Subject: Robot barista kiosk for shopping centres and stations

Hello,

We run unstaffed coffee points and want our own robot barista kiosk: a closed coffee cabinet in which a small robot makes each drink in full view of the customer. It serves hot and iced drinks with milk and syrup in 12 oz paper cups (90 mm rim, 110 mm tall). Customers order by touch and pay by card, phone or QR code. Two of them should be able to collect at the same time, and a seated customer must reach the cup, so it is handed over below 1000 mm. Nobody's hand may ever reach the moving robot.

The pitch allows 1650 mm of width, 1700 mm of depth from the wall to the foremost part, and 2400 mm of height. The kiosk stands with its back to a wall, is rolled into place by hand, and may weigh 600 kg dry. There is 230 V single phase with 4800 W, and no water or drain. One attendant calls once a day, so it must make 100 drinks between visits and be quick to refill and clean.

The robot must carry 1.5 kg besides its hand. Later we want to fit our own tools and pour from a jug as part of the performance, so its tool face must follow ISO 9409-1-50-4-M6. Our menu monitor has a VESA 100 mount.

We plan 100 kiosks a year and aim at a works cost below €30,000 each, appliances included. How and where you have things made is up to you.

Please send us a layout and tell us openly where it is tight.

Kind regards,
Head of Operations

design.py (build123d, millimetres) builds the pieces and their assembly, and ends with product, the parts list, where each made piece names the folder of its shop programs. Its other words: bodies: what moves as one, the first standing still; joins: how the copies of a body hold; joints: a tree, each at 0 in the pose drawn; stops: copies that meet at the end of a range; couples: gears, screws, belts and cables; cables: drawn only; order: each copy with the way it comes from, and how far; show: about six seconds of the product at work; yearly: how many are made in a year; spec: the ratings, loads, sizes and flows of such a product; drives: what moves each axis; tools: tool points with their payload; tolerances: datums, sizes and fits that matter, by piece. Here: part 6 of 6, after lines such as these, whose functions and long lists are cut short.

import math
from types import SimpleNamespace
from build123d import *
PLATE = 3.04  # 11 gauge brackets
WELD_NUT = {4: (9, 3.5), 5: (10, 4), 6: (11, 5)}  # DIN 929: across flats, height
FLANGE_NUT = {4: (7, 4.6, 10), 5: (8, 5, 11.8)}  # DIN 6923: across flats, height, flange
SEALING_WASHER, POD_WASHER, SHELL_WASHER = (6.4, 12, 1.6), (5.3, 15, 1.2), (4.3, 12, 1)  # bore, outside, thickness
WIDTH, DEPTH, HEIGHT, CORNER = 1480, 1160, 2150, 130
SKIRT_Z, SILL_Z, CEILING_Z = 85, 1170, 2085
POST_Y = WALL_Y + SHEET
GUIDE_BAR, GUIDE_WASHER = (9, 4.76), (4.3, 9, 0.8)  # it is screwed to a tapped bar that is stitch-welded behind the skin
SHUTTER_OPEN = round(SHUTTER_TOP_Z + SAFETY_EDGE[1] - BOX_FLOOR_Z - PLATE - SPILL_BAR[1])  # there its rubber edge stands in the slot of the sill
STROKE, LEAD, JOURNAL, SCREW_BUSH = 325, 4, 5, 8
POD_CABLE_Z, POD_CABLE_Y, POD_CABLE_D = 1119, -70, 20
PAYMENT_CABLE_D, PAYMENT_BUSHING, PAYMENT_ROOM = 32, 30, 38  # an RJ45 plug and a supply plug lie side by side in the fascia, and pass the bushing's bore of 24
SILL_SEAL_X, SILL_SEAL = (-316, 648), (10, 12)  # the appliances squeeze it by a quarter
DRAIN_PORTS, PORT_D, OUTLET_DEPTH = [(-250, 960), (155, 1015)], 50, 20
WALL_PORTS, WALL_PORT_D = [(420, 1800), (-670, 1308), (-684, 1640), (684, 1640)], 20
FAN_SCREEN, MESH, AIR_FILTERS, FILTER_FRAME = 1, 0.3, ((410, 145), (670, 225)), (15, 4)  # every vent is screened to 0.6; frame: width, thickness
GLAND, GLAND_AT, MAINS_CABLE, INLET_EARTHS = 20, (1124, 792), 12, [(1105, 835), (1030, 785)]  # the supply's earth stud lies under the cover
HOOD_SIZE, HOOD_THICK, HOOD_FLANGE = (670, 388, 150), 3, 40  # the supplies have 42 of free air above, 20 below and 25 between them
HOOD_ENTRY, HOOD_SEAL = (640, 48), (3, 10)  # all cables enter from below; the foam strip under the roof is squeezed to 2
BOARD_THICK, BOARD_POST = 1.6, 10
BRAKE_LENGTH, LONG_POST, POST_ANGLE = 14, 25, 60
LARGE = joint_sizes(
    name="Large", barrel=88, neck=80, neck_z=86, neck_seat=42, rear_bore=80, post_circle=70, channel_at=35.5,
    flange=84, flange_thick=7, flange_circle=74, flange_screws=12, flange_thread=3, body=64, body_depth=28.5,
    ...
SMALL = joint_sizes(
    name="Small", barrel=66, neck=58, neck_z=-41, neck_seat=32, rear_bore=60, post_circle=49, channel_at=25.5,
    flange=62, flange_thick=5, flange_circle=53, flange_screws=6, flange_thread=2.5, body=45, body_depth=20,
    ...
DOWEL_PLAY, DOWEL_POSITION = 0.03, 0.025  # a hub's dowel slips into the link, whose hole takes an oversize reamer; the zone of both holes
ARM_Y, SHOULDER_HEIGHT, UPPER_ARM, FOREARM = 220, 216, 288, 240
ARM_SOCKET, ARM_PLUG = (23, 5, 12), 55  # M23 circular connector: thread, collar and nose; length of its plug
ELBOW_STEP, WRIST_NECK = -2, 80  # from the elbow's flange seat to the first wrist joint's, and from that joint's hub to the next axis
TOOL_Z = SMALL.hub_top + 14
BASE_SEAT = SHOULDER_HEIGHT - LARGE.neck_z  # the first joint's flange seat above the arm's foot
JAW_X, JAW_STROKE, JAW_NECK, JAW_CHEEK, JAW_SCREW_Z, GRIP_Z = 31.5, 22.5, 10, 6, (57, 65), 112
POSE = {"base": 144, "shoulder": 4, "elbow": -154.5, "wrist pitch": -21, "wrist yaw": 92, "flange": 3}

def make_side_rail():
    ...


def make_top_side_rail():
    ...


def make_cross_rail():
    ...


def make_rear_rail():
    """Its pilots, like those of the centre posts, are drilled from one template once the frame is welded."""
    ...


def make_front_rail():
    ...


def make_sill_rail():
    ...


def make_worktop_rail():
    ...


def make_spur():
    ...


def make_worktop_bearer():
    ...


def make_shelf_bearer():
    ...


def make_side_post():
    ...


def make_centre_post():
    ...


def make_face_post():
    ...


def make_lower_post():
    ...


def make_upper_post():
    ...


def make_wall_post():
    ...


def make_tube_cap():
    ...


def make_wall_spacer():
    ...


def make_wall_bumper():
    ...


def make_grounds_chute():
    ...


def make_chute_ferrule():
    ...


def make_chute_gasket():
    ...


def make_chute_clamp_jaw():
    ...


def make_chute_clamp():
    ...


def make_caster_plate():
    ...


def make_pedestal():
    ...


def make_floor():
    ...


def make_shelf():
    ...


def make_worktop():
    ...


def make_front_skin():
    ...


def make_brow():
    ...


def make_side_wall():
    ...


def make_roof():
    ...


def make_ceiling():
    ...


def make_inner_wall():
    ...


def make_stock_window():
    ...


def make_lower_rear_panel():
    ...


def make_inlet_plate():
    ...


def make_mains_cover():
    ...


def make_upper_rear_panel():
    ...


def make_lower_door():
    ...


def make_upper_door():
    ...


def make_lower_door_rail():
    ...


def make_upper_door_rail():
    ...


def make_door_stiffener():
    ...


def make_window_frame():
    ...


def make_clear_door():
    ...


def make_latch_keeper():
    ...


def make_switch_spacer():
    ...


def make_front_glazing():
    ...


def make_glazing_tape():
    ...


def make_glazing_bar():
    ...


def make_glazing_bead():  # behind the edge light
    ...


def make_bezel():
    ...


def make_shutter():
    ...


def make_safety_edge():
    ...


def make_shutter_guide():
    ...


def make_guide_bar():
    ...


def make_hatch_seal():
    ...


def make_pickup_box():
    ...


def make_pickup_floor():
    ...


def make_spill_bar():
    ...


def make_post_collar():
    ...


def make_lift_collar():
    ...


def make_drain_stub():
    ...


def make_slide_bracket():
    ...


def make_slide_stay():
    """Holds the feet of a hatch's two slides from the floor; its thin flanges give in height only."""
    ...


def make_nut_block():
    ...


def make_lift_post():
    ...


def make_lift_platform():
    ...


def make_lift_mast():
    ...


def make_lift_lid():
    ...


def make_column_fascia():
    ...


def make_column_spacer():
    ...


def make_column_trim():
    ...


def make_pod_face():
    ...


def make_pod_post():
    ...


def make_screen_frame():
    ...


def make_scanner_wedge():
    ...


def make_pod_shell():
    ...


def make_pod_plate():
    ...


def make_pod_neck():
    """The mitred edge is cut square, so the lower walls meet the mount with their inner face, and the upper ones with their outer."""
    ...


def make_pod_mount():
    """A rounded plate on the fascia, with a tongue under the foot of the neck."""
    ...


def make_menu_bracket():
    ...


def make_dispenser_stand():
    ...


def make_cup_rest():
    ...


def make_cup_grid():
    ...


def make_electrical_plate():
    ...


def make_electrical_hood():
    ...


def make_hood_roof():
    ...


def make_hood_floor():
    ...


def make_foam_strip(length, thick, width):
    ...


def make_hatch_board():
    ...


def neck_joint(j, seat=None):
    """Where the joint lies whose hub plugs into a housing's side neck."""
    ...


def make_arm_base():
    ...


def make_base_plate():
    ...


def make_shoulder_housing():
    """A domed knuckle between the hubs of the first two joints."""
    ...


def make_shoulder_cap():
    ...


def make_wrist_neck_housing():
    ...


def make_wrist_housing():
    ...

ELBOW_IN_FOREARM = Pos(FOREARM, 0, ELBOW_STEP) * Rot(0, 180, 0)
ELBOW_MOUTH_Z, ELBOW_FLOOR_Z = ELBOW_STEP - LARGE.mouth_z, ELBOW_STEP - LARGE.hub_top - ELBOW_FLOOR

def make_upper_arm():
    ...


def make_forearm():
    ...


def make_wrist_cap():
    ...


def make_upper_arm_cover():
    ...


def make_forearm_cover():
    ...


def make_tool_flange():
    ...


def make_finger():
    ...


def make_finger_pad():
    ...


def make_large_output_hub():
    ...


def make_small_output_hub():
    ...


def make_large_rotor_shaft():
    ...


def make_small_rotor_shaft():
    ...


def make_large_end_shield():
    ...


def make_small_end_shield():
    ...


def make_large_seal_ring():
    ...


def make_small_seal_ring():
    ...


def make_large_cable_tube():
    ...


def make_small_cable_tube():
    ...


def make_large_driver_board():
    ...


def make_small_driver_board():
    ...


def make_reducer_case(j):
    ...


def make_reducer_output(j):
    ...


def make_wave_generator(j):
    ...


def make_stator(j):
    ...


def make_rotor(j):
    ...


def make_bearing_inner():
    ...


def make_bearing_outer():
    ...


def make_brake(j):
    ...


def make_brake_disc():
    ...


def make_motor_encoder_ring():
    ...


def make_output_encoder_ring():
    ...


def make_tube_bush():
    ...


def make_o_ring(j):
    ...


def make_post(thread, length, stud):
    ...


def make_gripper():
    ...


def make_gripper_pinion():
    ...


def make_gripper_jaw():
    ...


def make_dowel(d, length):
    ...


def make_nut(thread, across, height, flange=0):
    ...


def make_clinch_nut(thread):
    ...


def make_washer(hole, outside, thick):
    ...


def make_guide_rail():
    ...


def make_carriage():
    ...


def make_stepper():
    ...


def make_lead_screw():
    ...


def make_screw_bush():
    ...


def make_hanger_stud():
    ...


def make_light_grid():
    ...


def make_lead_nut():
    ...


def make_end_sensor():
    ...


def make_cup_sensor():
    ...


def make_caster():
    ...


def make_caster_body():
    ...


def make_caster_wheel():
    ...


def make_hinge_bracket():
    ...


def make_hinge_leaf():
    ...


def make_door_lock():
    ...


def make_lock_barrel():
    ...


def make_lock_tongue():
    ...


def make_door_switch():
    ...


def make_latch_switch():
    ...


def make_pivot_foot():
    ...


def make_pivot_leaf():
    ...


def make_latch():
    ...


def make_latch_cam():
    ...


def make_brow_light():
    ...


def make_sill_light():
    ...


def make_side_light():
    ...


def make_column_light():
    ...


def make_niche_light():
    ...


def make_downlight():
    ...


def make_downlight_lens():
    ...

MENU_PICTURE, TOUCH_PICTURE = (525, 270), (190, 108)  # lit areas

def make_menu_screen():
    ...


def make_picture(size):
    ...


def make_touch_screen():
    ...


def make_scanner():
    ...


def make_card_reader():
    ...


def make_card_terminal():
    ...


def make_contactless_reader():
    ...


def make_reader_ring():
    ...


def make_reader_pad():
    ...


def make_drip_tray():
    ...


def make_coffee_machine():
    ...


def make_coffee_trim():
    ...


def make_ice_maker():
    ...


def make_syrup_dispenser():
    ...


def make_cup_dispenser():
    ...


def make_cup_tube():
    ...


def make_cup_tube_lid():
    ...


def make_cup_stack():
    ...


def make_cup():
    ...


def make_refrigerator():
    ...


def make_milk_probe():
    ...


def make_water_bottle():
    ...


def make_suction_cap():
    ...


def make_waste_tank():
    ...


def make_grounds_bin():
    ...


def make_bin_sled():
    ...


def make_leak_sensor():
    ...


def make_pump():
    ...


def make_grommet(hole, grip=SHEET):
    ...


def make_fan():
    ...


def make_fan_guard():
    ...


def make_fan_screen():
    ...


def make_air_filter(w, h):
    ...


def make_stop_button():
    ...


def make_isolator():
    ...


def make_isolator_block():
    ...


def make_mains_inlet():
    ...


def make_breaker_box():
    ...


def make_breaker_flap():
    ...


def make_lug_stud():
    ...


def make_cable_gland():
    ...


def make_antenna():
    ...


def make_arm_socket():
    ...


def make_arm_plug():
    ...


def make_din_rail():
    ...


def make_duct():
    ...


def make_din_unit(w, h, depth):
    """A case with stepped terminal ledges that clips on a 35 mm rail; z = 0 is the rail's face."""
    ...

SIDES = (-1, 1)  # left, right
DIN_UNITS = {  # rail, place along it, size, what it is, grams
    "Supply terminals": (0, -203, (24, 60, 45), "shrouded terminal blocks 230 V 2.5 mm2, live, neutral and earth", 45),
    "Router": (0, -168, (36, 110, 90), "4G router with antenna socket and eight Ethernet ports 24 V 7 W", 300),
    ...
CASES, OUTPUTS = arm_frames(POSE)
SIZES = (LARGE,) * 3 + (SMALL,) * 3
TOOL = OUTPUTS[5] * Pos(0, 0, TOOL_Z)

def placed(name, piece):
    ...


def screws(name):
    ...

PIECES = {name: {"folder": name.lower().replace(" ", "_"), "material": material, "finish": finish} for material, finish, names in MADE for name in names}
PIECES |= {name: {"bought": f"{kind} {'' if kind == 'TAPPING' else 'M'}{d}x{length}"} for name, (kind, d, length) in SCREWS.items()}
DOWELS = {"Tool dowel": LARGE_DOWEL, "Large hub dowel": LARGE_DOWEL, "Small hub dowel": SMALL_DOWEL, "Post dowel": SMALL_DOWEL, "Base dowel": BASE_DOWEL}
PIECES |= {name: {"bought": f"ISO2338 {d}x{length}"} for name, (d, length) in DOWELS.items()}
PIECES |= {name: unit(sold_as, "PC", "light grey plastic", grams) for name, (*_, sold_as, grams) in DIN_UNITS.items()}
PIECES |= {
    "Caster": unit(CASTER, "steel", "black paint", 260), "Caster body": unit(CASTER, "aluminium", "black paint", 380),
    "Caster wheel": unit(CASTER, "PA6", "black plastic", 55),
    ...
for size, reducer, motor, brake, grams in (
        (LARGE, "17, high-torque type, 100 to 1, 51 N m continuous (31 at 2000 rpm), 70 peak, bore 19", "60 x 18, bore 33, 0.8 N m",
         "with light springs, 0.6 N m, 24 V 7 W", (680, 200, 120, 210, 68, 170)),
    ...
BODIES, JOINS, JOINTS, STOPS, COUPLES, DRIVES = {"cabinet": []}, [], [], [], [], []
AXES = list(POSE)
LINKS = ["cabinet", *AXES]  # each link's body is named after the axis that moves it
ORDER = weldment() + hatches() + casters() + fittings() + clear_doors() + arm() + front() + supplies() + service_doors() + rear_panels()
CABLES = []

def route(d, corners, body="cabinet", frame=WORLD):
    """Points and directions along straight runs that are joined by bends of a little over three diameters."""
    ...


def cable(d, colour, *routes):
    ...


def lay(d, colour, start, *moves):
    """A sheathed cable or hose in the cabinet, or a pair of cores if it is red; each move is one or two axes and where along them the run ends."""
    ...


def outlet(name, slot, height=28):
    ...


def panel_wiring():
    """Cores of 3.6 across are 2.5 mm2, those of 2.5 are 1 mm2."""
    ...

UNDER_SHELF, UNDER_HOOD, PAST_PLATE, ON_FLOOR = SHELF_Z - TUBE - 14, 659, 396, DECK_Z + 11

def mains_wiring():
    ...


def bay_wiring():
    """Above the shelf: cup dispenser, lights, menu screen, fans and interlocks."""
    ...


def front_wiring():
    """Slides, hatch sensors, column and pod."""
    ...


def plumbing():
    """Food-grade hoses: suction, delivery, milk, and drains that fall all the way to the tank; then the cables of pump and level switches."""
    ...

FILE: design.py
def arm_wiring():
    """Three fused 48 V pairs and the CAN pair pass the hollow shafts as loose, fine-stranded ETFE cores, with a turn of slack over the base's socket and behind each board."""
    case_bodies = ["cabinet", "shoulder", "shoulder", "elbow", "wrist pitch", "wrist yaw"]
    plug_z = SILL_Z - ARM_SOCKET[1] - ARM_PLUG
    lay(8, "orange", outlet("Arm controller", 0), "z", UNDER_HOOD - 12, "x", PAST_PLATE, "y", POST_Y - 30, "z", plug_z - 30, "x", 100, "y", ARM_Y, "x", 0, "z", plug_z)
    # Each core: its place in the bundle, its size and colour, the boards that it plugs into, and whether it goes on to the gripper
    cores = [(0, 1.8, "grey", range(6), True)]
    for s, colour in zip(SIDES, ("orange", "blue")):
        cores += [(s * 4.6, 1.4, colour, [0], False), (s * 3.1, 1.4, colour, [1], False), (s * 1.65, 1.4, colour, range(2, 6), True)]
    for y, d, colour, boards, to_gripper in cores:
        def on(k, *corners):
            return route(d, [(x, y, z) for x, z in corners], case_bodies[k], CASES[k])

        def over(k):
            return SIZES[k].board_z - 6

        def into_tube(k):
            j, z, r = SIZES[k], over(k) - 3, SIZES[k].slack + y
            turn = [(16.5 - j.post_circle / 2 - y, y, over(k)), (16.5 - j.post_circle / 2 - y, r, z), (r, r, z), (r, -r, z), (-y, -r, z), (-y, 0, z)]
            return route(d, [(8 - j.post_circle / 2, y, over(k)), *turn, (-y, 0, j.bearing_z)], case_bodies[k], CASES[k]) + route(
                d, [(0, y, j.output_z - 10), (0, y, j.output_z)], LINKS[k if k == 1 else k + 1], OUTPUTS[k])

        def down_channel(k):
            j = SIZES[k]
            return on(k, (10, over(k)), (j.channel_at, over(k)), (j.channel_at, j.neck_z), (j.channel_at + 10, j.neck_z))[:-1]

        def back(part):
            return [[body, point, -way] for body, point, way in part[::-1]]
        upper, fore, foot, r = LARGE.back_z + 5, SMALL.back_z + 5, -BASE_SEAT, LARGE.slack + y
        coil = [(0, y, foot - 12), (0, y, foot - 4), (-r, y, foot - 4), (-r, r, foot), (r, r, foot + 4), (r, -r, foot + 8), (-y, -r, foot + 12)]
        runs = [route(d, [*coil, (-y, y, foot + 16), (30, y, foot + 20), (30, y, over(0)), (10, y, over(0))], frame=CASES[0]),
                into_tube(0) + route(d, [(0, y, LARGE.neck_z - 20), (0, y, LARGE.neck_z), (20, y, LARGE.neck_z)], "base", OUTPUTS[0]) + back(into_tube(1)),
                on(1, (10, over(1)), (45, over(1)), (80, upper), (UPPER_ARM - 80, upper), (UPPER_ARM - 45, over(1)), (UPPER_ARM - 10, over(1))),
                into_tube(2) + on(3, (FOREARM, ELBOW_FLOOR_Z), (FOREARM, fore), (70, fore), (35, over(3)), (10, over(3))),
                into_tube(3) + back(down_channel(4)), into_tube(4) + back(down_channel(5))]
        if 0 not in boards:  # these rise straight into the first shaft
            runs[0] = route(d, [*coil, (-y, 0, foot + 16), (-y, 0, foot + 28)], frame=CASES[0])
            runs[1] = runs[1][len(into_tube(0)) - 4:]
        if 1 not in boards:  # and these turn from the second one into the upper arm
            runs[1], runs[2] = runs[1][:3 - len(into_tube(1))], on(1, (0, LARGE.brake_z), (0, over(1) - 3), (20, over(1) - 3))[1:] + runs[2][1:]
        for first, last in zip([-1, *boards], boards):
            cable(d, colour, *runs[first + 1:last + 1])
        if to_gripper:
            cable(d, colour, into_tube(5), route(d, [(0, y, SMALL.hub_top), (0, y, TOOL_Z + 5)], "flange", OUTPUTS[5]))
    for j, case, body in zip(SIZES, CASES, case_bodies):
        coil, lane, out = j.motor / 2 - 3.5, j.brake / 2 + 2.5, j.board_z - BOARD_THICK - 1
        (motor_x, motor_y), (brake_x, brake_y) = j.motor_plug, j.brake_plug
        for pin, colour in ((-1, "black"), (0, "brown"), (1, "grey")):  # three phases, through the board's notch to the socket on its outer face
            y, bow, row = 1.4 * pin, motor_x + 7 - 1.4 * pin, -motor_y - 1.5 * pin
            cable(1.3, colour, route(1.3, [(coil, y, j.stack_z - j.stack - j.winding), (coil, y, j.shield_z + 1), (lane, y, j.brake_z + 1),
                                           (lane, y, j.brake_z - 4), (j.channel_at - 3, y, j.board_z + 3), (j.channel_at - 3, y, out - 2),
                                           (bow, row, out), (motor_x, row, out)], body, case))
        for s, colour in zip(SIDES, ("red", "blue")):  # the brake's pair, through the slot
            x, z, row = 0.55 * s, j.brake_z - 5, -brake_y - 0.75 * s
            cable(1, colour, route(1, [(x, -j.brake / 2, z), (x, -lane - 1, z), (x, -lane - 1, out), (x, row, out), (brake_x, row, out)], body, case))


panel_wiring()
mains_wiring()
bay_wiring()
front_wiring()
plumbing()
arm_wiring()

# ---- Taught poses, as base, shoulder, elbow and wrist yaw; the wrist pitch keeps the fingers level, 63 above the cup's foot
# Each station is entered from the pose before or beside it. A lift takes the cup down through the open fingers, then the arm leaves, then the lid closes.
# At the cups, one drops through the open fingers onto the rest; they close once its sensor sees it. Nothing is poured unless the jaws
# have stopped on the cup at CUP_GRIP, short of their stroke, and the sensor has gone clear as the arm leaves.
STATIONS = {
    "tucked left": (140, -35, -130, 50),
    "raised": (40, 45, -125, -45),
    "before the cups": (18, 119, -58, 9),
    "cups": (3.4, 115, -48.4, -4.6),
    "before the ice": (123, -53, -146, 126),
    "ice": (106.4, -50.6, -127.7, 113.4),
    "tucked behind": (40, 45, -135, 145),
    "tucked right": (-25, 5, -140, 95),
    "before the coffee": (-41, -47, -145, -26),
    "coffee": (-0.5, -50.3, -141.4, 19.5),
    "clear right": (-25, -45, -125, 25),
    "before the syrup": (-16, -84, -24, 1),
    "syrup": (-1.6, -82.2, -31.3, 13.4),
    "beside the left lift": (159, -58, -149, 118),
    "left lift": (162.8, -58.7, -144.6, 82.8),
    "beside the right lift": (-17, -55, -148, 105),
    "right lift": (-34, -55.4, -136.7, 103),
}
CUP_GRIP, HAND_OVER = 12, 100  # travel of each jaw to the cup, and of the lift until the cup is clear of the fingers


def go(station, seconds):
    base, shoulder, elbow, yaw = STATIONS[station]
    angles = base, shoulder, elbow, shoulder + elbow + 180, yaw, 90
    return {"move": {axis: angle - POSE[axis] for axis, angle in zip(AXES, angles)}, "seconds": seconds}


def dowel_position(j, depth, *joints):
    """Holds the dowel hole of a hub, or of the socket over it, true to its face and register."""
    def at(joint, x, y, rise):
        return (joint * Pos(x, y, j.hub_top + rise)).position
    return {"general": "ISO 2768-mK", "datums": [at(joints[0], 0, j.hub / 2 - 2, 0), at(joints[0], 0, j.hub / 2, -2)],
            "features": [{"at": at(joint, *j.dowel_at[0], depth), "position": DOWEL_POSITION} for joint in joints]}


if __name__ == "__main__":
    assembly = Compound(children=[
        *placed("Side rail", make_side_rail()),  # Side rail
        *placed("Top side rail", make_top_side_rail()),  # Top side rail
        *placed("Cross rail", make_cross_rail()),  # Cross rail
        *placed("Rear rail", make_rear_rail()),  # Rear rail
        *placed("Front rail", make_front_rail()),  # Front rail
        *placed("Sill rail", make_sill_rail()),  # Sill rail
        *placed("Tube cap", make_tube_cap()),  # Tube cap
        *placed("Worktop rail", make_worktop_rail()),  # Worktop rail
        *placed("Spur", make_spur()),  # Spur
        *placed("Worktop bearer", make_worktop_bearer()),  # Worktop bearer
        *placed("Shelf bearer", make_shelf_bearer()),  # Shelf bearer
        *placed("Side post", make_side_post()),  # Side post
        *placed("Lower post", make_lower_post()),  # Lower post
        *placed("Upper post", make_upper_post()),  # Upper post
        *placed("Centre post", make_centre_post()),  # Centre post
        *placed("Face post", make_face_post()),  # Face post
        *placed("Wall post", make_wall_post()),  # Wall post
        *placed("Caster plate", make_caster_plate()),  # Caster plate
        *placed("Caster", make_caster()),  # Caster
        *placed("Caster body", make_caster_body()),  # Caster body
        *placed("Caster wheel", make_caster_wheel()),  # Caster wheel
        *screws("Caster screw"),  # Caster screw
        *placed("Pedestal", make_pedestal()),  # Pedestal
        *placed("Floor", make_floor()),  # Floor
        *placed("Shelf", make_shelf()),  # Shelf
        *placed("Worktop", make_worktop()),  # Worktop
        *placed("Grounds chute", make_grounds_chute()),  # Grounds chute
        *placed("Cable gland", make_cable_gland()),  # Cable gland
        *placed("Gland nut", make_nut(GLAND, 26, 5)),  # Gland nut
        *placed("Front skin", make_front_skin()),  # Front skin
        *placed("Brow", make_brow()),  # Brow
        *placed("Roof", make_roof()),  # Roof
        *placed("Ceiling", make_ceiling()),  # Ceiling
        *placed("Front glazing", make_front_glazing()),  # Front glazing
        *placed("Menu bracket", make_menu_bracket()),  # Menu bracket
        *placed("Side wall", make_side_wall()),  # Side wall
        *placed("Window frame", make_window_frame()),  # Window frame
        *placed("Inner wall", make_inner_wall()),  # Inner wall
        *placed("Stock window", make_stock_window()),  # Stock window
        *placed("Glazing bar", make_glazing_bar()),  # Glazing bar
        *placed("Glazing bead", make_glazing_bead()),  # Glazing bead
        *placed("Glazing tape", make_glazing_tape()),  # Glazing tape
        *screws("Bead screw"),  # Bead screw
        *placed("Bead clinch nut", make_clinch_nut(3)),  # Bead clinch nut
        *placed("Lower rear panel", make_lower_rear_panel()),  # Lower rear panel
        *placed("Upper rear panel", make_upper_rear_panel()),  # Upper rear panel
        *screws("Rear panel screw"),  # Rear panel screw
        *placed("Lower door", make_lower_door()),  # Lower door
        *placed("Lower door rail", make_lower_door_rail()),  # Lower door rail
        *placed("Door stiffener", make_door_stiffener()),  # Door stiffener
        *placed("Earth stud", make_lug_stud()),  # Earth stud
        *placed("Stay stud", make_lug_stud()),  # Stay stud
        *placed("Hinge bracket", make_hinge_bracket()),  # Hinge bracket
        *placed("Hinge leaf", make_hinge_leaf()),  # Hinge leaf
        *placed("Door lock", make_door_lock()),  # Door lock
        *placed("Lock barrel", make_lock_barrel()),  # Lock barrel
        *placed("Lock tongue", make_lock_tongue()),  # Lock tongue
        *placed("Upper door", make_upper_door()),  # Upper door
        *placed("Upper door rail", make_upper_door_rail()),  # Upper door rail
        *screws("Hinge bolt"),  # Hinge bolt
        *screws("Tongue screw"),  # Tongue screw
        *placed("Clear door", make_clear_door()),  # Clear door
        *placed("Pivot foot", make_pivot_foot()),  # Pivot foot
        *placed("Pivot leaf", make_pivot_leaf()),  # Pivot leaf
        *screws("Frame hinge screw"),  # Frame hinge screw
        *screws("Pane hinge screw"),  # Pane hinge screw
        *placed("Latch", make_latch()),  # Latch
        *placed("Latch cam", make_latch_cam()),  # Latch cam
        *screws("Latch screw"),  # Latch screw
        *placed("Latch keeper", make_latch_keeper()),  # Latch keeper
        *placed("Switch spacer", make_switch_spacer()),  # Switch spacer
        *placed("Latch switch", make_latch_switch()),  # Latch switch
        *screws("Latch switch screw"),  # Latch switch screw
        *placed("Door switch", make_door_switch()),  # Door switch
        *screws("Switch screw"),  # Switch screw
        *placed("Bezel", make_bezel()),  # Bezel

        *placed("Hatch seal", make_hatch_seal()),  # Hatch seal
        *placed("Pickup box", make_pickup_box()),  # Pickup box
        *placed("Pickup floor", make_pickup_floor()),  # Pickup floor
        *placed("Spill bar", make_spill_bar()),  # Spill bar
        *placed("Post collar", make_post_collar()),  # Post collar
        *placed("Drain stub", make_drain_stub()),  # Drain stub
        *placed("Light grid", make_light_grid()),  # Light grid
        *screws("Light grid screw"),  # Light grid screw
        *placed("Cup sensor", make_cup_sensor()),  # Cup sensor
        *screws("Cup sensor screw"),  # Cup sensor screw
        *placed("Slide bracket", make_slide_bracket()),  # Slide bracket
        *placed("Hanger stud", make_hanger_stud()),  # Hanger stud
        *placed("Hanger nut", make_nut(5, *FLANGE_NUT[5])),  # Hanger nut
        *placed("Slide stay", make_slide_stay()),  # Slide stay
        *screws("Stay foot screw"),  # Stay foot screw
        *placed("Slide washer", make_washer(*POD_WASHER)),  # Slide washer
        *screws("Slide foot screw"),  # Slide foot screw
        *placed("Screw bush", make_screw_bush()),  # Screw bush
        *placed("Guide rail", make_guide_rail()),  # Guide rail
        *screws("Rail screw"),  # Rail screw
        *placed("End sensor", make_end_sensor()),  # End sensor
        *screws("End sensor screw"),  # End sensor screw
        *placed("Carriage", make_carriage()),  # Carriage
        *placed("Nut block", make_nut_block()),  # Nut block
        *screws("Carriage screw"),  # Carriage screw
        *placed("Lead nut", make_lead_nut()),  # Lead nut
        *screws("Lead nut screw"),  # Lead nut screw
        *placed("Stepper", make_stepper()),  # Stepper
        *placed("Lead screw", make_lead_screw()),  # Lead screw
        *screws("Stepper screw"),  # Stepper screw
        *placed("Shutter", make_shutter()),  # Shutter
        *placed("Safety edge", make_safety_edge()),  # Safety edge
        *screws("Shutter screw"),  # Shutter screw
        *placed("Lift post", make_lift_post()),  # Lift post
        *screws("Lift post screw"),  # Lift post screw
        *placed("Lift platform", make_lift_platform()),  # Lift platform
        *screws("Platform screw"),  # Platform screw
        *placed("Post dowel", make_dowel(*DOWELS["Post dowel"])),  # Post dowel
        *placed("Lift mast", make_lift_mast()),  # Lift mast
        *screws("Mast screw"),  # Mast screw
        *placed("Lift lid", make_lift_lid()),  # Lift lid
        *screws("Lid screw"),  # Lid screw
        *placed("Cup", make_cup()),  # Cup
        *placed("Column spacer", make_column_spacer()),  # Column spacer
        *placed("Column light", make_column_light()),  # Column light
        *placed("Column fascia", make_column_fascia()),  # Column fascia
        *placed("Column trim", make_column_trim()),  # Column trim
        *screws("Column screw"),  # Column screw
        *placed("Card reader", make_card_reader()),  # Card reader
        *placed("Card terminal", make_card_terminal()),  # Card terminal
        *placed("Contactless reader", make_contactless_reader()),  # Contactless reader
        *placed("Reader ring", make_reader_ring()),  # Reader ring
        *placed("Reader pad", make_reader_pad()),  # Reader pad
        *screws("Payment screw"),  # Payment screw
        *placed("Pod plate", make_pod_plate()),  # Pod plate
        *placed("Pod mount", make_pod_mount()),  # Pod mount
        *placed("Pod neck", make_pod_neck()),  # Pod neck
        *placed("Pod face", make_pod_face()),  # Pod face
        *placed("Screen frame", make_screen_frame()),  # Screen frame
        *placed("Scanner wedge", make_scanner_wedge()),  # Scanner wedge
        *placed("Pod shell", make_pod_shell()),  # Pod shell
        *screws("Pod shell screw"),  # Pod shell screw
        *placed("Pod plate nut", make_nut(4, *WELD_NUT[4])),  # Pod plate nut
        *placed("Pod post", make_pod_post()),  # Pod post
        *screws("Pod face screw"),  # Pod face screw
        *placed("Pod neck nut", make_nut(5, *WELD_NUT[5])),  # Pod neck nut
        *placed("Pod grommet", make_grommet(POD_CABLE_D, PLATE)),  # Pod grommet
        *placed("Pod washer", make_washer(*POD_WASHER)),  # Pod washer
        *screws("Pod bolt"),  # Pod bolt
        *screws("Sill bolt"),  # Sill bolt
        *placed("Touch screen", make_touch_screen()),  # Touch screen
        *placed("Touch picture", make_picture(TOUCH_PICTURE)),  # Touch picture
        *placed("Scanner", make_scanner()),  # Scanner
        *placed("Brow light", make_brow_light()),  # Brow light
        *placed("Sill light", make_sill_light()),  # Sill light
        *placed("Side light", make_side_light()),  # Side light
        *placed("Niche light", make_niche_light()),  # Niche light
        *placed("Downlight", make_downlight()),  # Downlight
        *placed("Downlight lens", make_downlight_lens()),  # Downlight lens
        *placed("Menu screen", make_menu_screen()),  # Menu screen
        *placed("Menu picture", make_picture(MENU_PICTURE)),  # Menu picture
        *screws("VESA screw"),  # VESA screw
        *screws("Menu bracket screw"),  # Menu bracket screw
        *placed("Bracket nut", make_nut(6, *WELD_NUT[6])),  # Bracket nut
        *placed("Coffee machine", make_coffee_machine()),  # Coffee machine
        *placed("Coffee machine trim", make_coffee_trim()),  # Coffee machine trim
        *placed("Ice maker", make_ice_maker()),  # Ice maker
        *placed("Syrup dispenser", make_syrup_dispenser()),  # Syrup dispenser
        *placed("Cup grid", make_cup_grid()),  # Cup grid
        *placed("Dispenser stand", make_dispenser_stand()),  # Dispenser stand
        *placed("Cup dispenser", make_cup_dispenser()),  # Cup dispenser
        *screws("Dispenser screw"),  # Dispenser screw
        *placed("Cup tube", make_cup_tube()),  # Cup tube
        *placed("Cup stack", make_cup_stack()),  # Cup stack
        *placed("Sill seal", make_foam_strip(SILL_SEAL_X[1] - SILL_SEAL_X[0], *SILL_SEAL)),  # Sill seal
        *placed("Sealing washer", make_washer(*SEALING_WASHER)),  # Sealing washer
        *screws("Shelf screw"),  # Shelf screw
        *placed("Shelf grommet", make_grommet(PORT_D)),  # Shelf grommet
        *placed("Wall grommet", make_grommet(WALL_PORT_D)),  # Wall grommet
        *placed("Wall spacer", make_wall_spacer()),  # Wall spacer
        *placed("Wall bumper", make_wall_bumper()),  # Wall bumper
        *placed("Lift collar", make_lift_collar()),  # Lift collar
        *placed("Shutter guide", make_shutter_guide()),  # Shutter guide
        *placed("Guide bar", make_guide_bar()),  # Guide bar
        *placed("Guide washer", make_washer(*GUIDE_WASHER)),  # Guide washer
        *screws("Guide screw"),  # Guide screw
        *placed("Pod shell washer", make_washer(*SHELL_WASHER)),  # Pod shell washer
        *placed("Payment grommet", make_grommet(PAYMENT_BUSHING)),  # Payment grommet
        *placed("Cup rest", make_cup_rest()),  # Cup rest
        *placed("Cup tube lid", make_cup_tube_lid()),  # Cup tube lid
        *placed("Drip tray", make_drip_tray()),  # Drip tray
        *placed("Milk probe", make_milk_probe()),  # Milk probe
        *placed("Chute ferrule", make_chute_ferrule()),  # Chute ferrule
        *placed("Chute gasket", make_chute_gasket()),  # Chute gasket
        *placed("Chute clamp", make_chute_clamp()),  # Chute clamp
        *placed("Chute clamp jaw", make_chute_clamp_jaw()),  # Chute clamp jaw
        *placed("Fan screen", make_fan_screen()),  # Fan screen
        *placed("Lower air filter", make_air_filter(*AIR_FILTERS[0])),  # Lower air filter
        *placed("Upper air filter", make_air_filter(*AIR_FILTERS[1])),  # Upper air filter
        *placed("Antenna", make_antenna()),  # Antenna
        *placed("Arm socket", make_arm_socket()),  # Arm socket
        *placed("Arm plug", make_arm_plug()),  # Arm plug
        *placed("Mains cover", make_mains_cover()),  # Mains cover
        *screws("Mains cover screw"),  # Mains cover screw
        *placed("Refrigerator", make_refrigerator()),  # Refrigerator
        *screws("Refrigerator screw"),  # Refrigerator screw
        *placed("Water bottle", make_water_bottle()),  # Water bottle
        *placed("Suction cap", make_suction_cap()),  # Suction cap
        *placed("Waste tank", make_waste_tank()),  # Waste tank
        *placed("Grounds bin", make_grounds_bin()),  # Grounds bin
        *placed("Bin sled", make_bin_sled()),  # Bin sled
        *placed("Leak sensor", make_leak_sensor()),  # Leak sensor
        *placed("Pump", make_pump()),  # Pump
        *screws("Pump screw"),  # Pump screw
        *placed("Fan", make_fan()),  # Fan
        *placed("Fan guard", make_fan_guard()),  # Fan guard
        *screws("Fan screw"),  # Fan screw
        *placed("Panel nut", make_nut(4, *FLANGE_NUT[4])),  # Panel nut
        *placed("Stop button", make_stop_button()),  # Stop button
        *placed("Isolator", make_isolator()),  # Isolator
        *placed("Isolator block", make_isolator_block()),  # Isolator block
        *placed("Mains inlet", make_mains_inlet()),  # Mains inlet
        *screws("Inlet screw"),  # Inlet screw
        *placed("Button nut", make_nut(22, 28, 6)),  # Button nut
        *placed("Inlet plate", make_inlet_plate()),  # Inlet plate
        *placed("Breaker box", make_breaker_box()),  # Breaker box
        *placed("Breaker flap", make_breaker_flap()),  # Breaker flap
        *screws("Breaker box screw"),  # Breaker box screw
        *placed("Electrical plate", make_electrical_plate()),  # Electrical plate
        *screws("Electrical plate screw"),  # Electrical plate screw
        *placed("Electrical hood", make_electrical_hood()),  # Electrical hood
        *placed("Hood roof", make_hood_roof()),  # Hood roof
        *placed("Hood floor", make_hood_floor()),  # Hood floor
        *placed("Hood seal", make_foam_strip(HOOD_SIZE[0], *HOOD_SEAL)),  # Hood seal
        *screws("Hood screw"),  # Hood screw
        *placed("Rail clinch nut", make_clinch_nut(4)),  # Rail clinch nut
        *placed("Post clinch nut", make_clinch_nut(3)),  # Post clinch nut
        *placed("DIN rail", make_din_rail()),  # DIN rail
        *placed("Wiring duct", make_duct()),  # Wiring duct
        *screws("DIN screw"),  # DIN screw
        *placed("Hatch board post", make_post(3, BOARD_POST, 6)),  # Hatch board post
        *placed("Hatch board", make_hatch_board()),  # Hatch board
        *screws("Hatch board screw"),  # Hatch board screw
        *placed("Terminal row", make_din_unit(*DIN_UNITS["Terminal row"][2])),  # Terminal row
        *placed("Arm supply", make_din_unit(*DIN_UNITS["Arm supply"][2])),  # Arm supply
        *placed("Logic supply", make_din_unit(*DIN_UNITS["Logic supply"][2])),  # Logic supply
        *placed("Drive contactor", make_din_unit(*DIN_UNITS["Drive contactor"][2])),  # Drive contactor
        *placed("Second contactor", make_din_unit(*DIN_UNITS["Second contactor"][2])),  # Second contactor
        *placed("Supply terminals", make_din_unit(*DIN_UNITS["Supply terminals"][2])),  # Supply terminals
        *placed("Pump relay", make_din_unit(*DIN_UNITS["Pump relay"][2])),  # Pump relay
        *placed("Safety relay", make_din_unit(*DIN_UNITS["Safety relay"][2])),  # Safety relay
        *placed("PLC", make_din_unit(*DIN_UNITS["PLC"][2])),  # PLC
        *placed("Arm controller", make_din_unit(*DIN_UNITS["Arm controller"][2])),  # Arm controller
        *placed("Router", make_din_unit(*DIN_UNITS["Router"][2])),  # Router
        *placed("Large reducer case", make_reducer_case(LARGE)),  # Large reducer case
        *placed("Large wave generator", make_wave_generator(LARGE)),  # Large wave generator
        *placed("Large stator", make_stator(LARGE)),  # Large stator
        *placed("Large rotor", make_rotor(LARGE)),  # Large rotor
        *placed("Large rotor shaft", make_large_rotor_shaft()),  # Large rotor shaft
        *placed("Large end shield", make_large_end_shield()),  # Large end shield
        *placed("Large seal ring", make_large_seal_ring()),  # Large seal ring
        *placed("Large reducer output", make_reducer_output(LARGE)),  # Large reducer output
        *placed("Large output hub", make_large_output_hub()),  # Large output hub
        *placed("Large cable tube", make_large_cable_tube()),  # Large cable tube
        *placed("Large O-ring", make_o_ring(LARGE)),  # Large O-ring
        *screws("Large flange screw"),  # Large flange screw
        *screws("Large rotor screw"),  # Large rotor screw
        *screws("Large hub screw"),  # Large hub screw
        *placed("Large brake", make_brake(LARGE)),  # Large brake
        *placed("Large driver board", make_large_driver_board()),  # Large driver board
        *placed("Tail bearing inner", make_bearing_inner()),  # Tail bearing inner
        *placed("Tail bearing outer", make_bearing_outer()),  # Tail bearing outer
        *placed("Large brake disc", make_brake_disc()),  # Large brake disc
        *screws("Brake screw"),  # Brake screw
        *placed("Motor encoder ring", make_motor_encoder_ring()),  # Motor encoder ring
        *placed("Output encoder ring", make_output_encoder_ring()),  # Output encoder ring
        *placed("Tube bush", make_tube_bush()),  # Tube bush
        *placed("Large hub dowel", make_dowel(*DOWELS["Large hub dowel"])),  # Large hub dowel
        *placed("Small hub dowel", make_dowel(*DOWELS["Small hub dowel"])),  # Small hub dowel
        *placed("Long post", make_post(2.5, LONG_POST, 8)),  # Long post
        *screws("Board screw"),  # Board screw
        *placed("Small reducer case", make_reducer_case(SMALL)),  # Small reducer case
        *placed("Small wave generator", make_wave_generator(SMALL)),  # Small wave generator
        *placed("Small stator", make_stator(SMALL)),  # Small stator
        *placed("Small rotor", make_rotor(SMALL)),  # Small rotor
        *placed("Small rotor shaft", make_small_rotor_shaft()),  # Small rotor shaft
        *placed("Small end shield", make_small_end_shield()),  # Small end shield
        *placed("Small seal ring", make_small_seal_ring()),  # Small seal ring
        *placed("Small reducer output", make_reducer_output(SMALL)),  # Small reducer output
        *placed("Small output hub", make_small_output_hub()),  # Small output hub
        *placed("Small cable tube", make_small_cable_tube()),  # Small cable tube
        *placed("Small O-ring", make_o_ring(SMALL)),  # Small O-ring
        *screws("Small flange screw"),  # Small flange screw
        *screws("Small rotor screw"),  # Small rotor screw
        *screws("Small hub screw"),  # Small hub screw
        *placed("Small brake", make_brake(SMALL)),  # Small brake
        *placed("Small driver board", make_small_driver_board()),  # Small driver board
        *placed("Small brake disc", make_brake_disc()),  # Small brake disc
        *screws("Long neck screw"),  # Long neck screw
        *screws("Large neck screw"),  # Large neck screw
        *screws("Small neck screw"),  # Small neck screw
        *screws("Flange neck screw"),  # Flange neck screw
        *placed("Base plate", make_base_plate()),  # Base plate
        *screws("Base plate screw"),  # Base plate screw
        *placed("Arm base", make_arm_base()),  # Arm base
        *placed("Base dowel", make_dowel(*DOWELS["Base dowel"])),  # Base dowel
        *screws("Arm base screw"),  # Arm base screw
        *placed("Shoulder housing", make_shoulder_housing()),  # Shoulder housing
        *placed("Shoulder cap", make_shoulder_cap()),  # Shoulder cap
        *screws("Cover screw"),  # Cover screw
        *placed("Upper arm", make_upper_arm()),  # Upper arm
        *placed("Upper arm cover", make_upper_arm_cover()),  # Upper arm cover
        *placed("Forearm", make_forearm()),  # Forearm
        *placed("Forearm cover", make_forearm_cover()),  # Forearm cover
        *placed("Wrist neck housing", make_wrist_neck_housing()),  # Wrist neck housing
        *placed("Wrist housing", make_wrist_housing()),  # Wrist housing
        *placed("Wrist cap", make_wrist_cap()),  # Wrist cap
        *screws("Elbow screw"),  # Elbow screw
        *screws("Wrist neck screw"),  # Wrist neck screw
        *placed("Tool flange", make_tool_flange()),  # Tool flange
        *placed("Tool dowel", make_dowel(*DOWELS["Tool dowel"])),  # Tool dowel
        *placed("Gripper", make_gripper()),  # Gripper
        *placed("Gripper pinion", make_gripper_pinion()),  # Gripper pinion
        *screws("Gripper screw"),  # Gripper screw
        *placed("Gripper jaw", make_gripper_jaw()),  # Gripper jaw
        *placed("Finger", make_finger()),  # Finger
        *placed("Finger pad", make_finger_pad()),  # Finger pad
        *screws("Finger screw"),  # Finger screw
    ])

product = {
    "name": "Robotic barista kiosk",
    "yearly": 100,
    "pieces": PIECES,
    "bodies": BODIES,
    "joins": JOINS,
    "joints": JOINTS,
    "stops": STOPS,
    "couples": COUPLES,
    "drives": DRIVES,
    "tools": [{"on": "Gripper-1", "at": (TOOL * Pos(0, 0, GRIP_Z)).position, "payload_kg": 1.5}],  # with the gripper, 2 kg at the flange
    # 230 V, 21 A: inlet and isolator, with their 4 mm2 cores, lie under a screwed cover. A sheathed cable runs from gland to gland behind the plate
    #   to the closed breaker box: a 25 A 30 mA breaker, then by busbar five branch breakers: coffee machine
    #   (13 A, C16), and on C6 each ice maker (2 A), syrup dispenser (3 A), refrigerator, and the two supplies. The earth core goes to a stud on the welded
    #   inlet plate, and by the box's earth bar to appliances and terminal row; each steel door and rear panel has a strap of its own.
    #   The coffee machine's live core passes the priority relay, set to 5 A: above that, its contact opens the live core of the syrup dispenser's heater,
    #   while the dispenser's pumps and controls stay on.
    # 48 V, 10 A and 15 A for 3 s: arm supply, two contactors in series and the arm controller, in 2.5 mm2. From there, by the M23 plug under the base, three orange and blue pairs of
    #   0.5 mm2 ETFE, each fused at the 8 A that wire and plugs bear. At rated torque and top speed they carry: base 4.9 A; shoulder 4.9 A; elbow,
    #   wrists and gripper 7.4 A. The controller keeps the sum under 15 A. Each board drives its motor (three leads; 5.5 A large, 2.7 A small) and
    #   brake (thin pair), and reads both encoder rings with its own two sensors. The grey pair is the CAN bus.
    # 24 V, 20 A, of which 11 A are used: logic supply, fuse terminals, then PLC, safety relay, arm controller, router, screens, payment units,
    #   lights, fans, pump relay and cup dispenser. Each hatch has its own board, on its own output of the safety relay, for its two steppers (1.2 A each).
    # Arm controller, both screens and the three payment units each have a network cable to the router, and this a coax lead to the roof's antenna.
    # Cup, level and leak sensors and the milk probe go to the PLC. It runs the pump only while water is drawn, and never on a leak or an empty bottle.
    #   Over 5 C for 30 minutes, on a broken probe, or warm after a power cut, it locks all milk drinks until the attendant resets it.
    #   The coffee machine flushes the milk hose with water after each milk drink, from the valve inside the refrigerator, so no milk stands outside.
    # Both stop buttons, four door switches and two latch switches go to the safety relay. It cuts both hatch boards, has the controller ramp the arm down,
    #   and drops both contactors 0.5 s later: the brakes of joints and gripper close, while the refrigerator stays on.
    # A hatch's light grid or safety edge takes away only that shutter's permit (yellow pair): gates on its board block the steps upward, the power
    #   stays on, and the PLC opens it. If the edge is still pressed 1 s later, that board's supply is cut as the second channel. The other hatch runs on.
    # Each hatch is a lock: its lift has the permit to rise only while its shutter is shut. With the shutter not shut and the lift not down,
    #   the arm is stopped as above, but the board keeps its power and can shut the one and lower the other.
    "cables": CABLES,
    "order": ORDER,
    "show": [
        go("tucked left", 0.8), go("raised", 0.9), go("before the cups", 1.3), go("cups", 0.4), go("cups", 0.6),
        {"move": {"grip": CUP_GRIP}, "seconds": 0.3},
        go("before the cups", 0.4), go("tucked behind", 1.4), go("tucked right", 0.7), go("before the coffee", 1.1), go("coffee", 0.5),
        {"move": {"left shutter": -SHUTTER_OPEN, "right lift": STROKE}, "seconds": 3.3},
        go("before the coffee", 0.7), go("clear right", 0.7), go("beside the right lift", 1), go("right lift", 0.7), {"move": {"grip": 0}, "seconds": 0.3},
        {"move": {"right lift": STROKE - HAND_OVER}, "seconds": 1}, go("beside the right lift", 0.4), {"move": {"right lift": 0}, "seconds": 2.3},
    ],
    "tolerances": {
        "Large output hub": dowel_position(LARGE, -1, Location()),
        "Small output hub": dowel_position(SMALL, -1, Location()),
        "Shoulder housing": dowel_position(LARGE, 1, Location(), neck_joint(LARGE)),
        "Forearm": dowel_position(LARGE, 1, ELBOW_IN_FOREARM),
        "Wrist neck housing": dowel_position(SMALL, 1, neck_joint(SMALL, WRIST_NECK)),
        "Wrist housing": dowel_position(SMALL, 1, neck_joint(SMALL)),
        "Tool flange": dowel_position(SMALL, 1, Location()),
    },
    "spec": {
        "size": [WIDTH, None, HEIGHT],
        "grams": 500000,
        "volts": 230, "watts": 4800,
        "mates": [["Tool flange-1", "PCD 50"], ["Menu bracket-1", "VESA 100"]],
    },
}
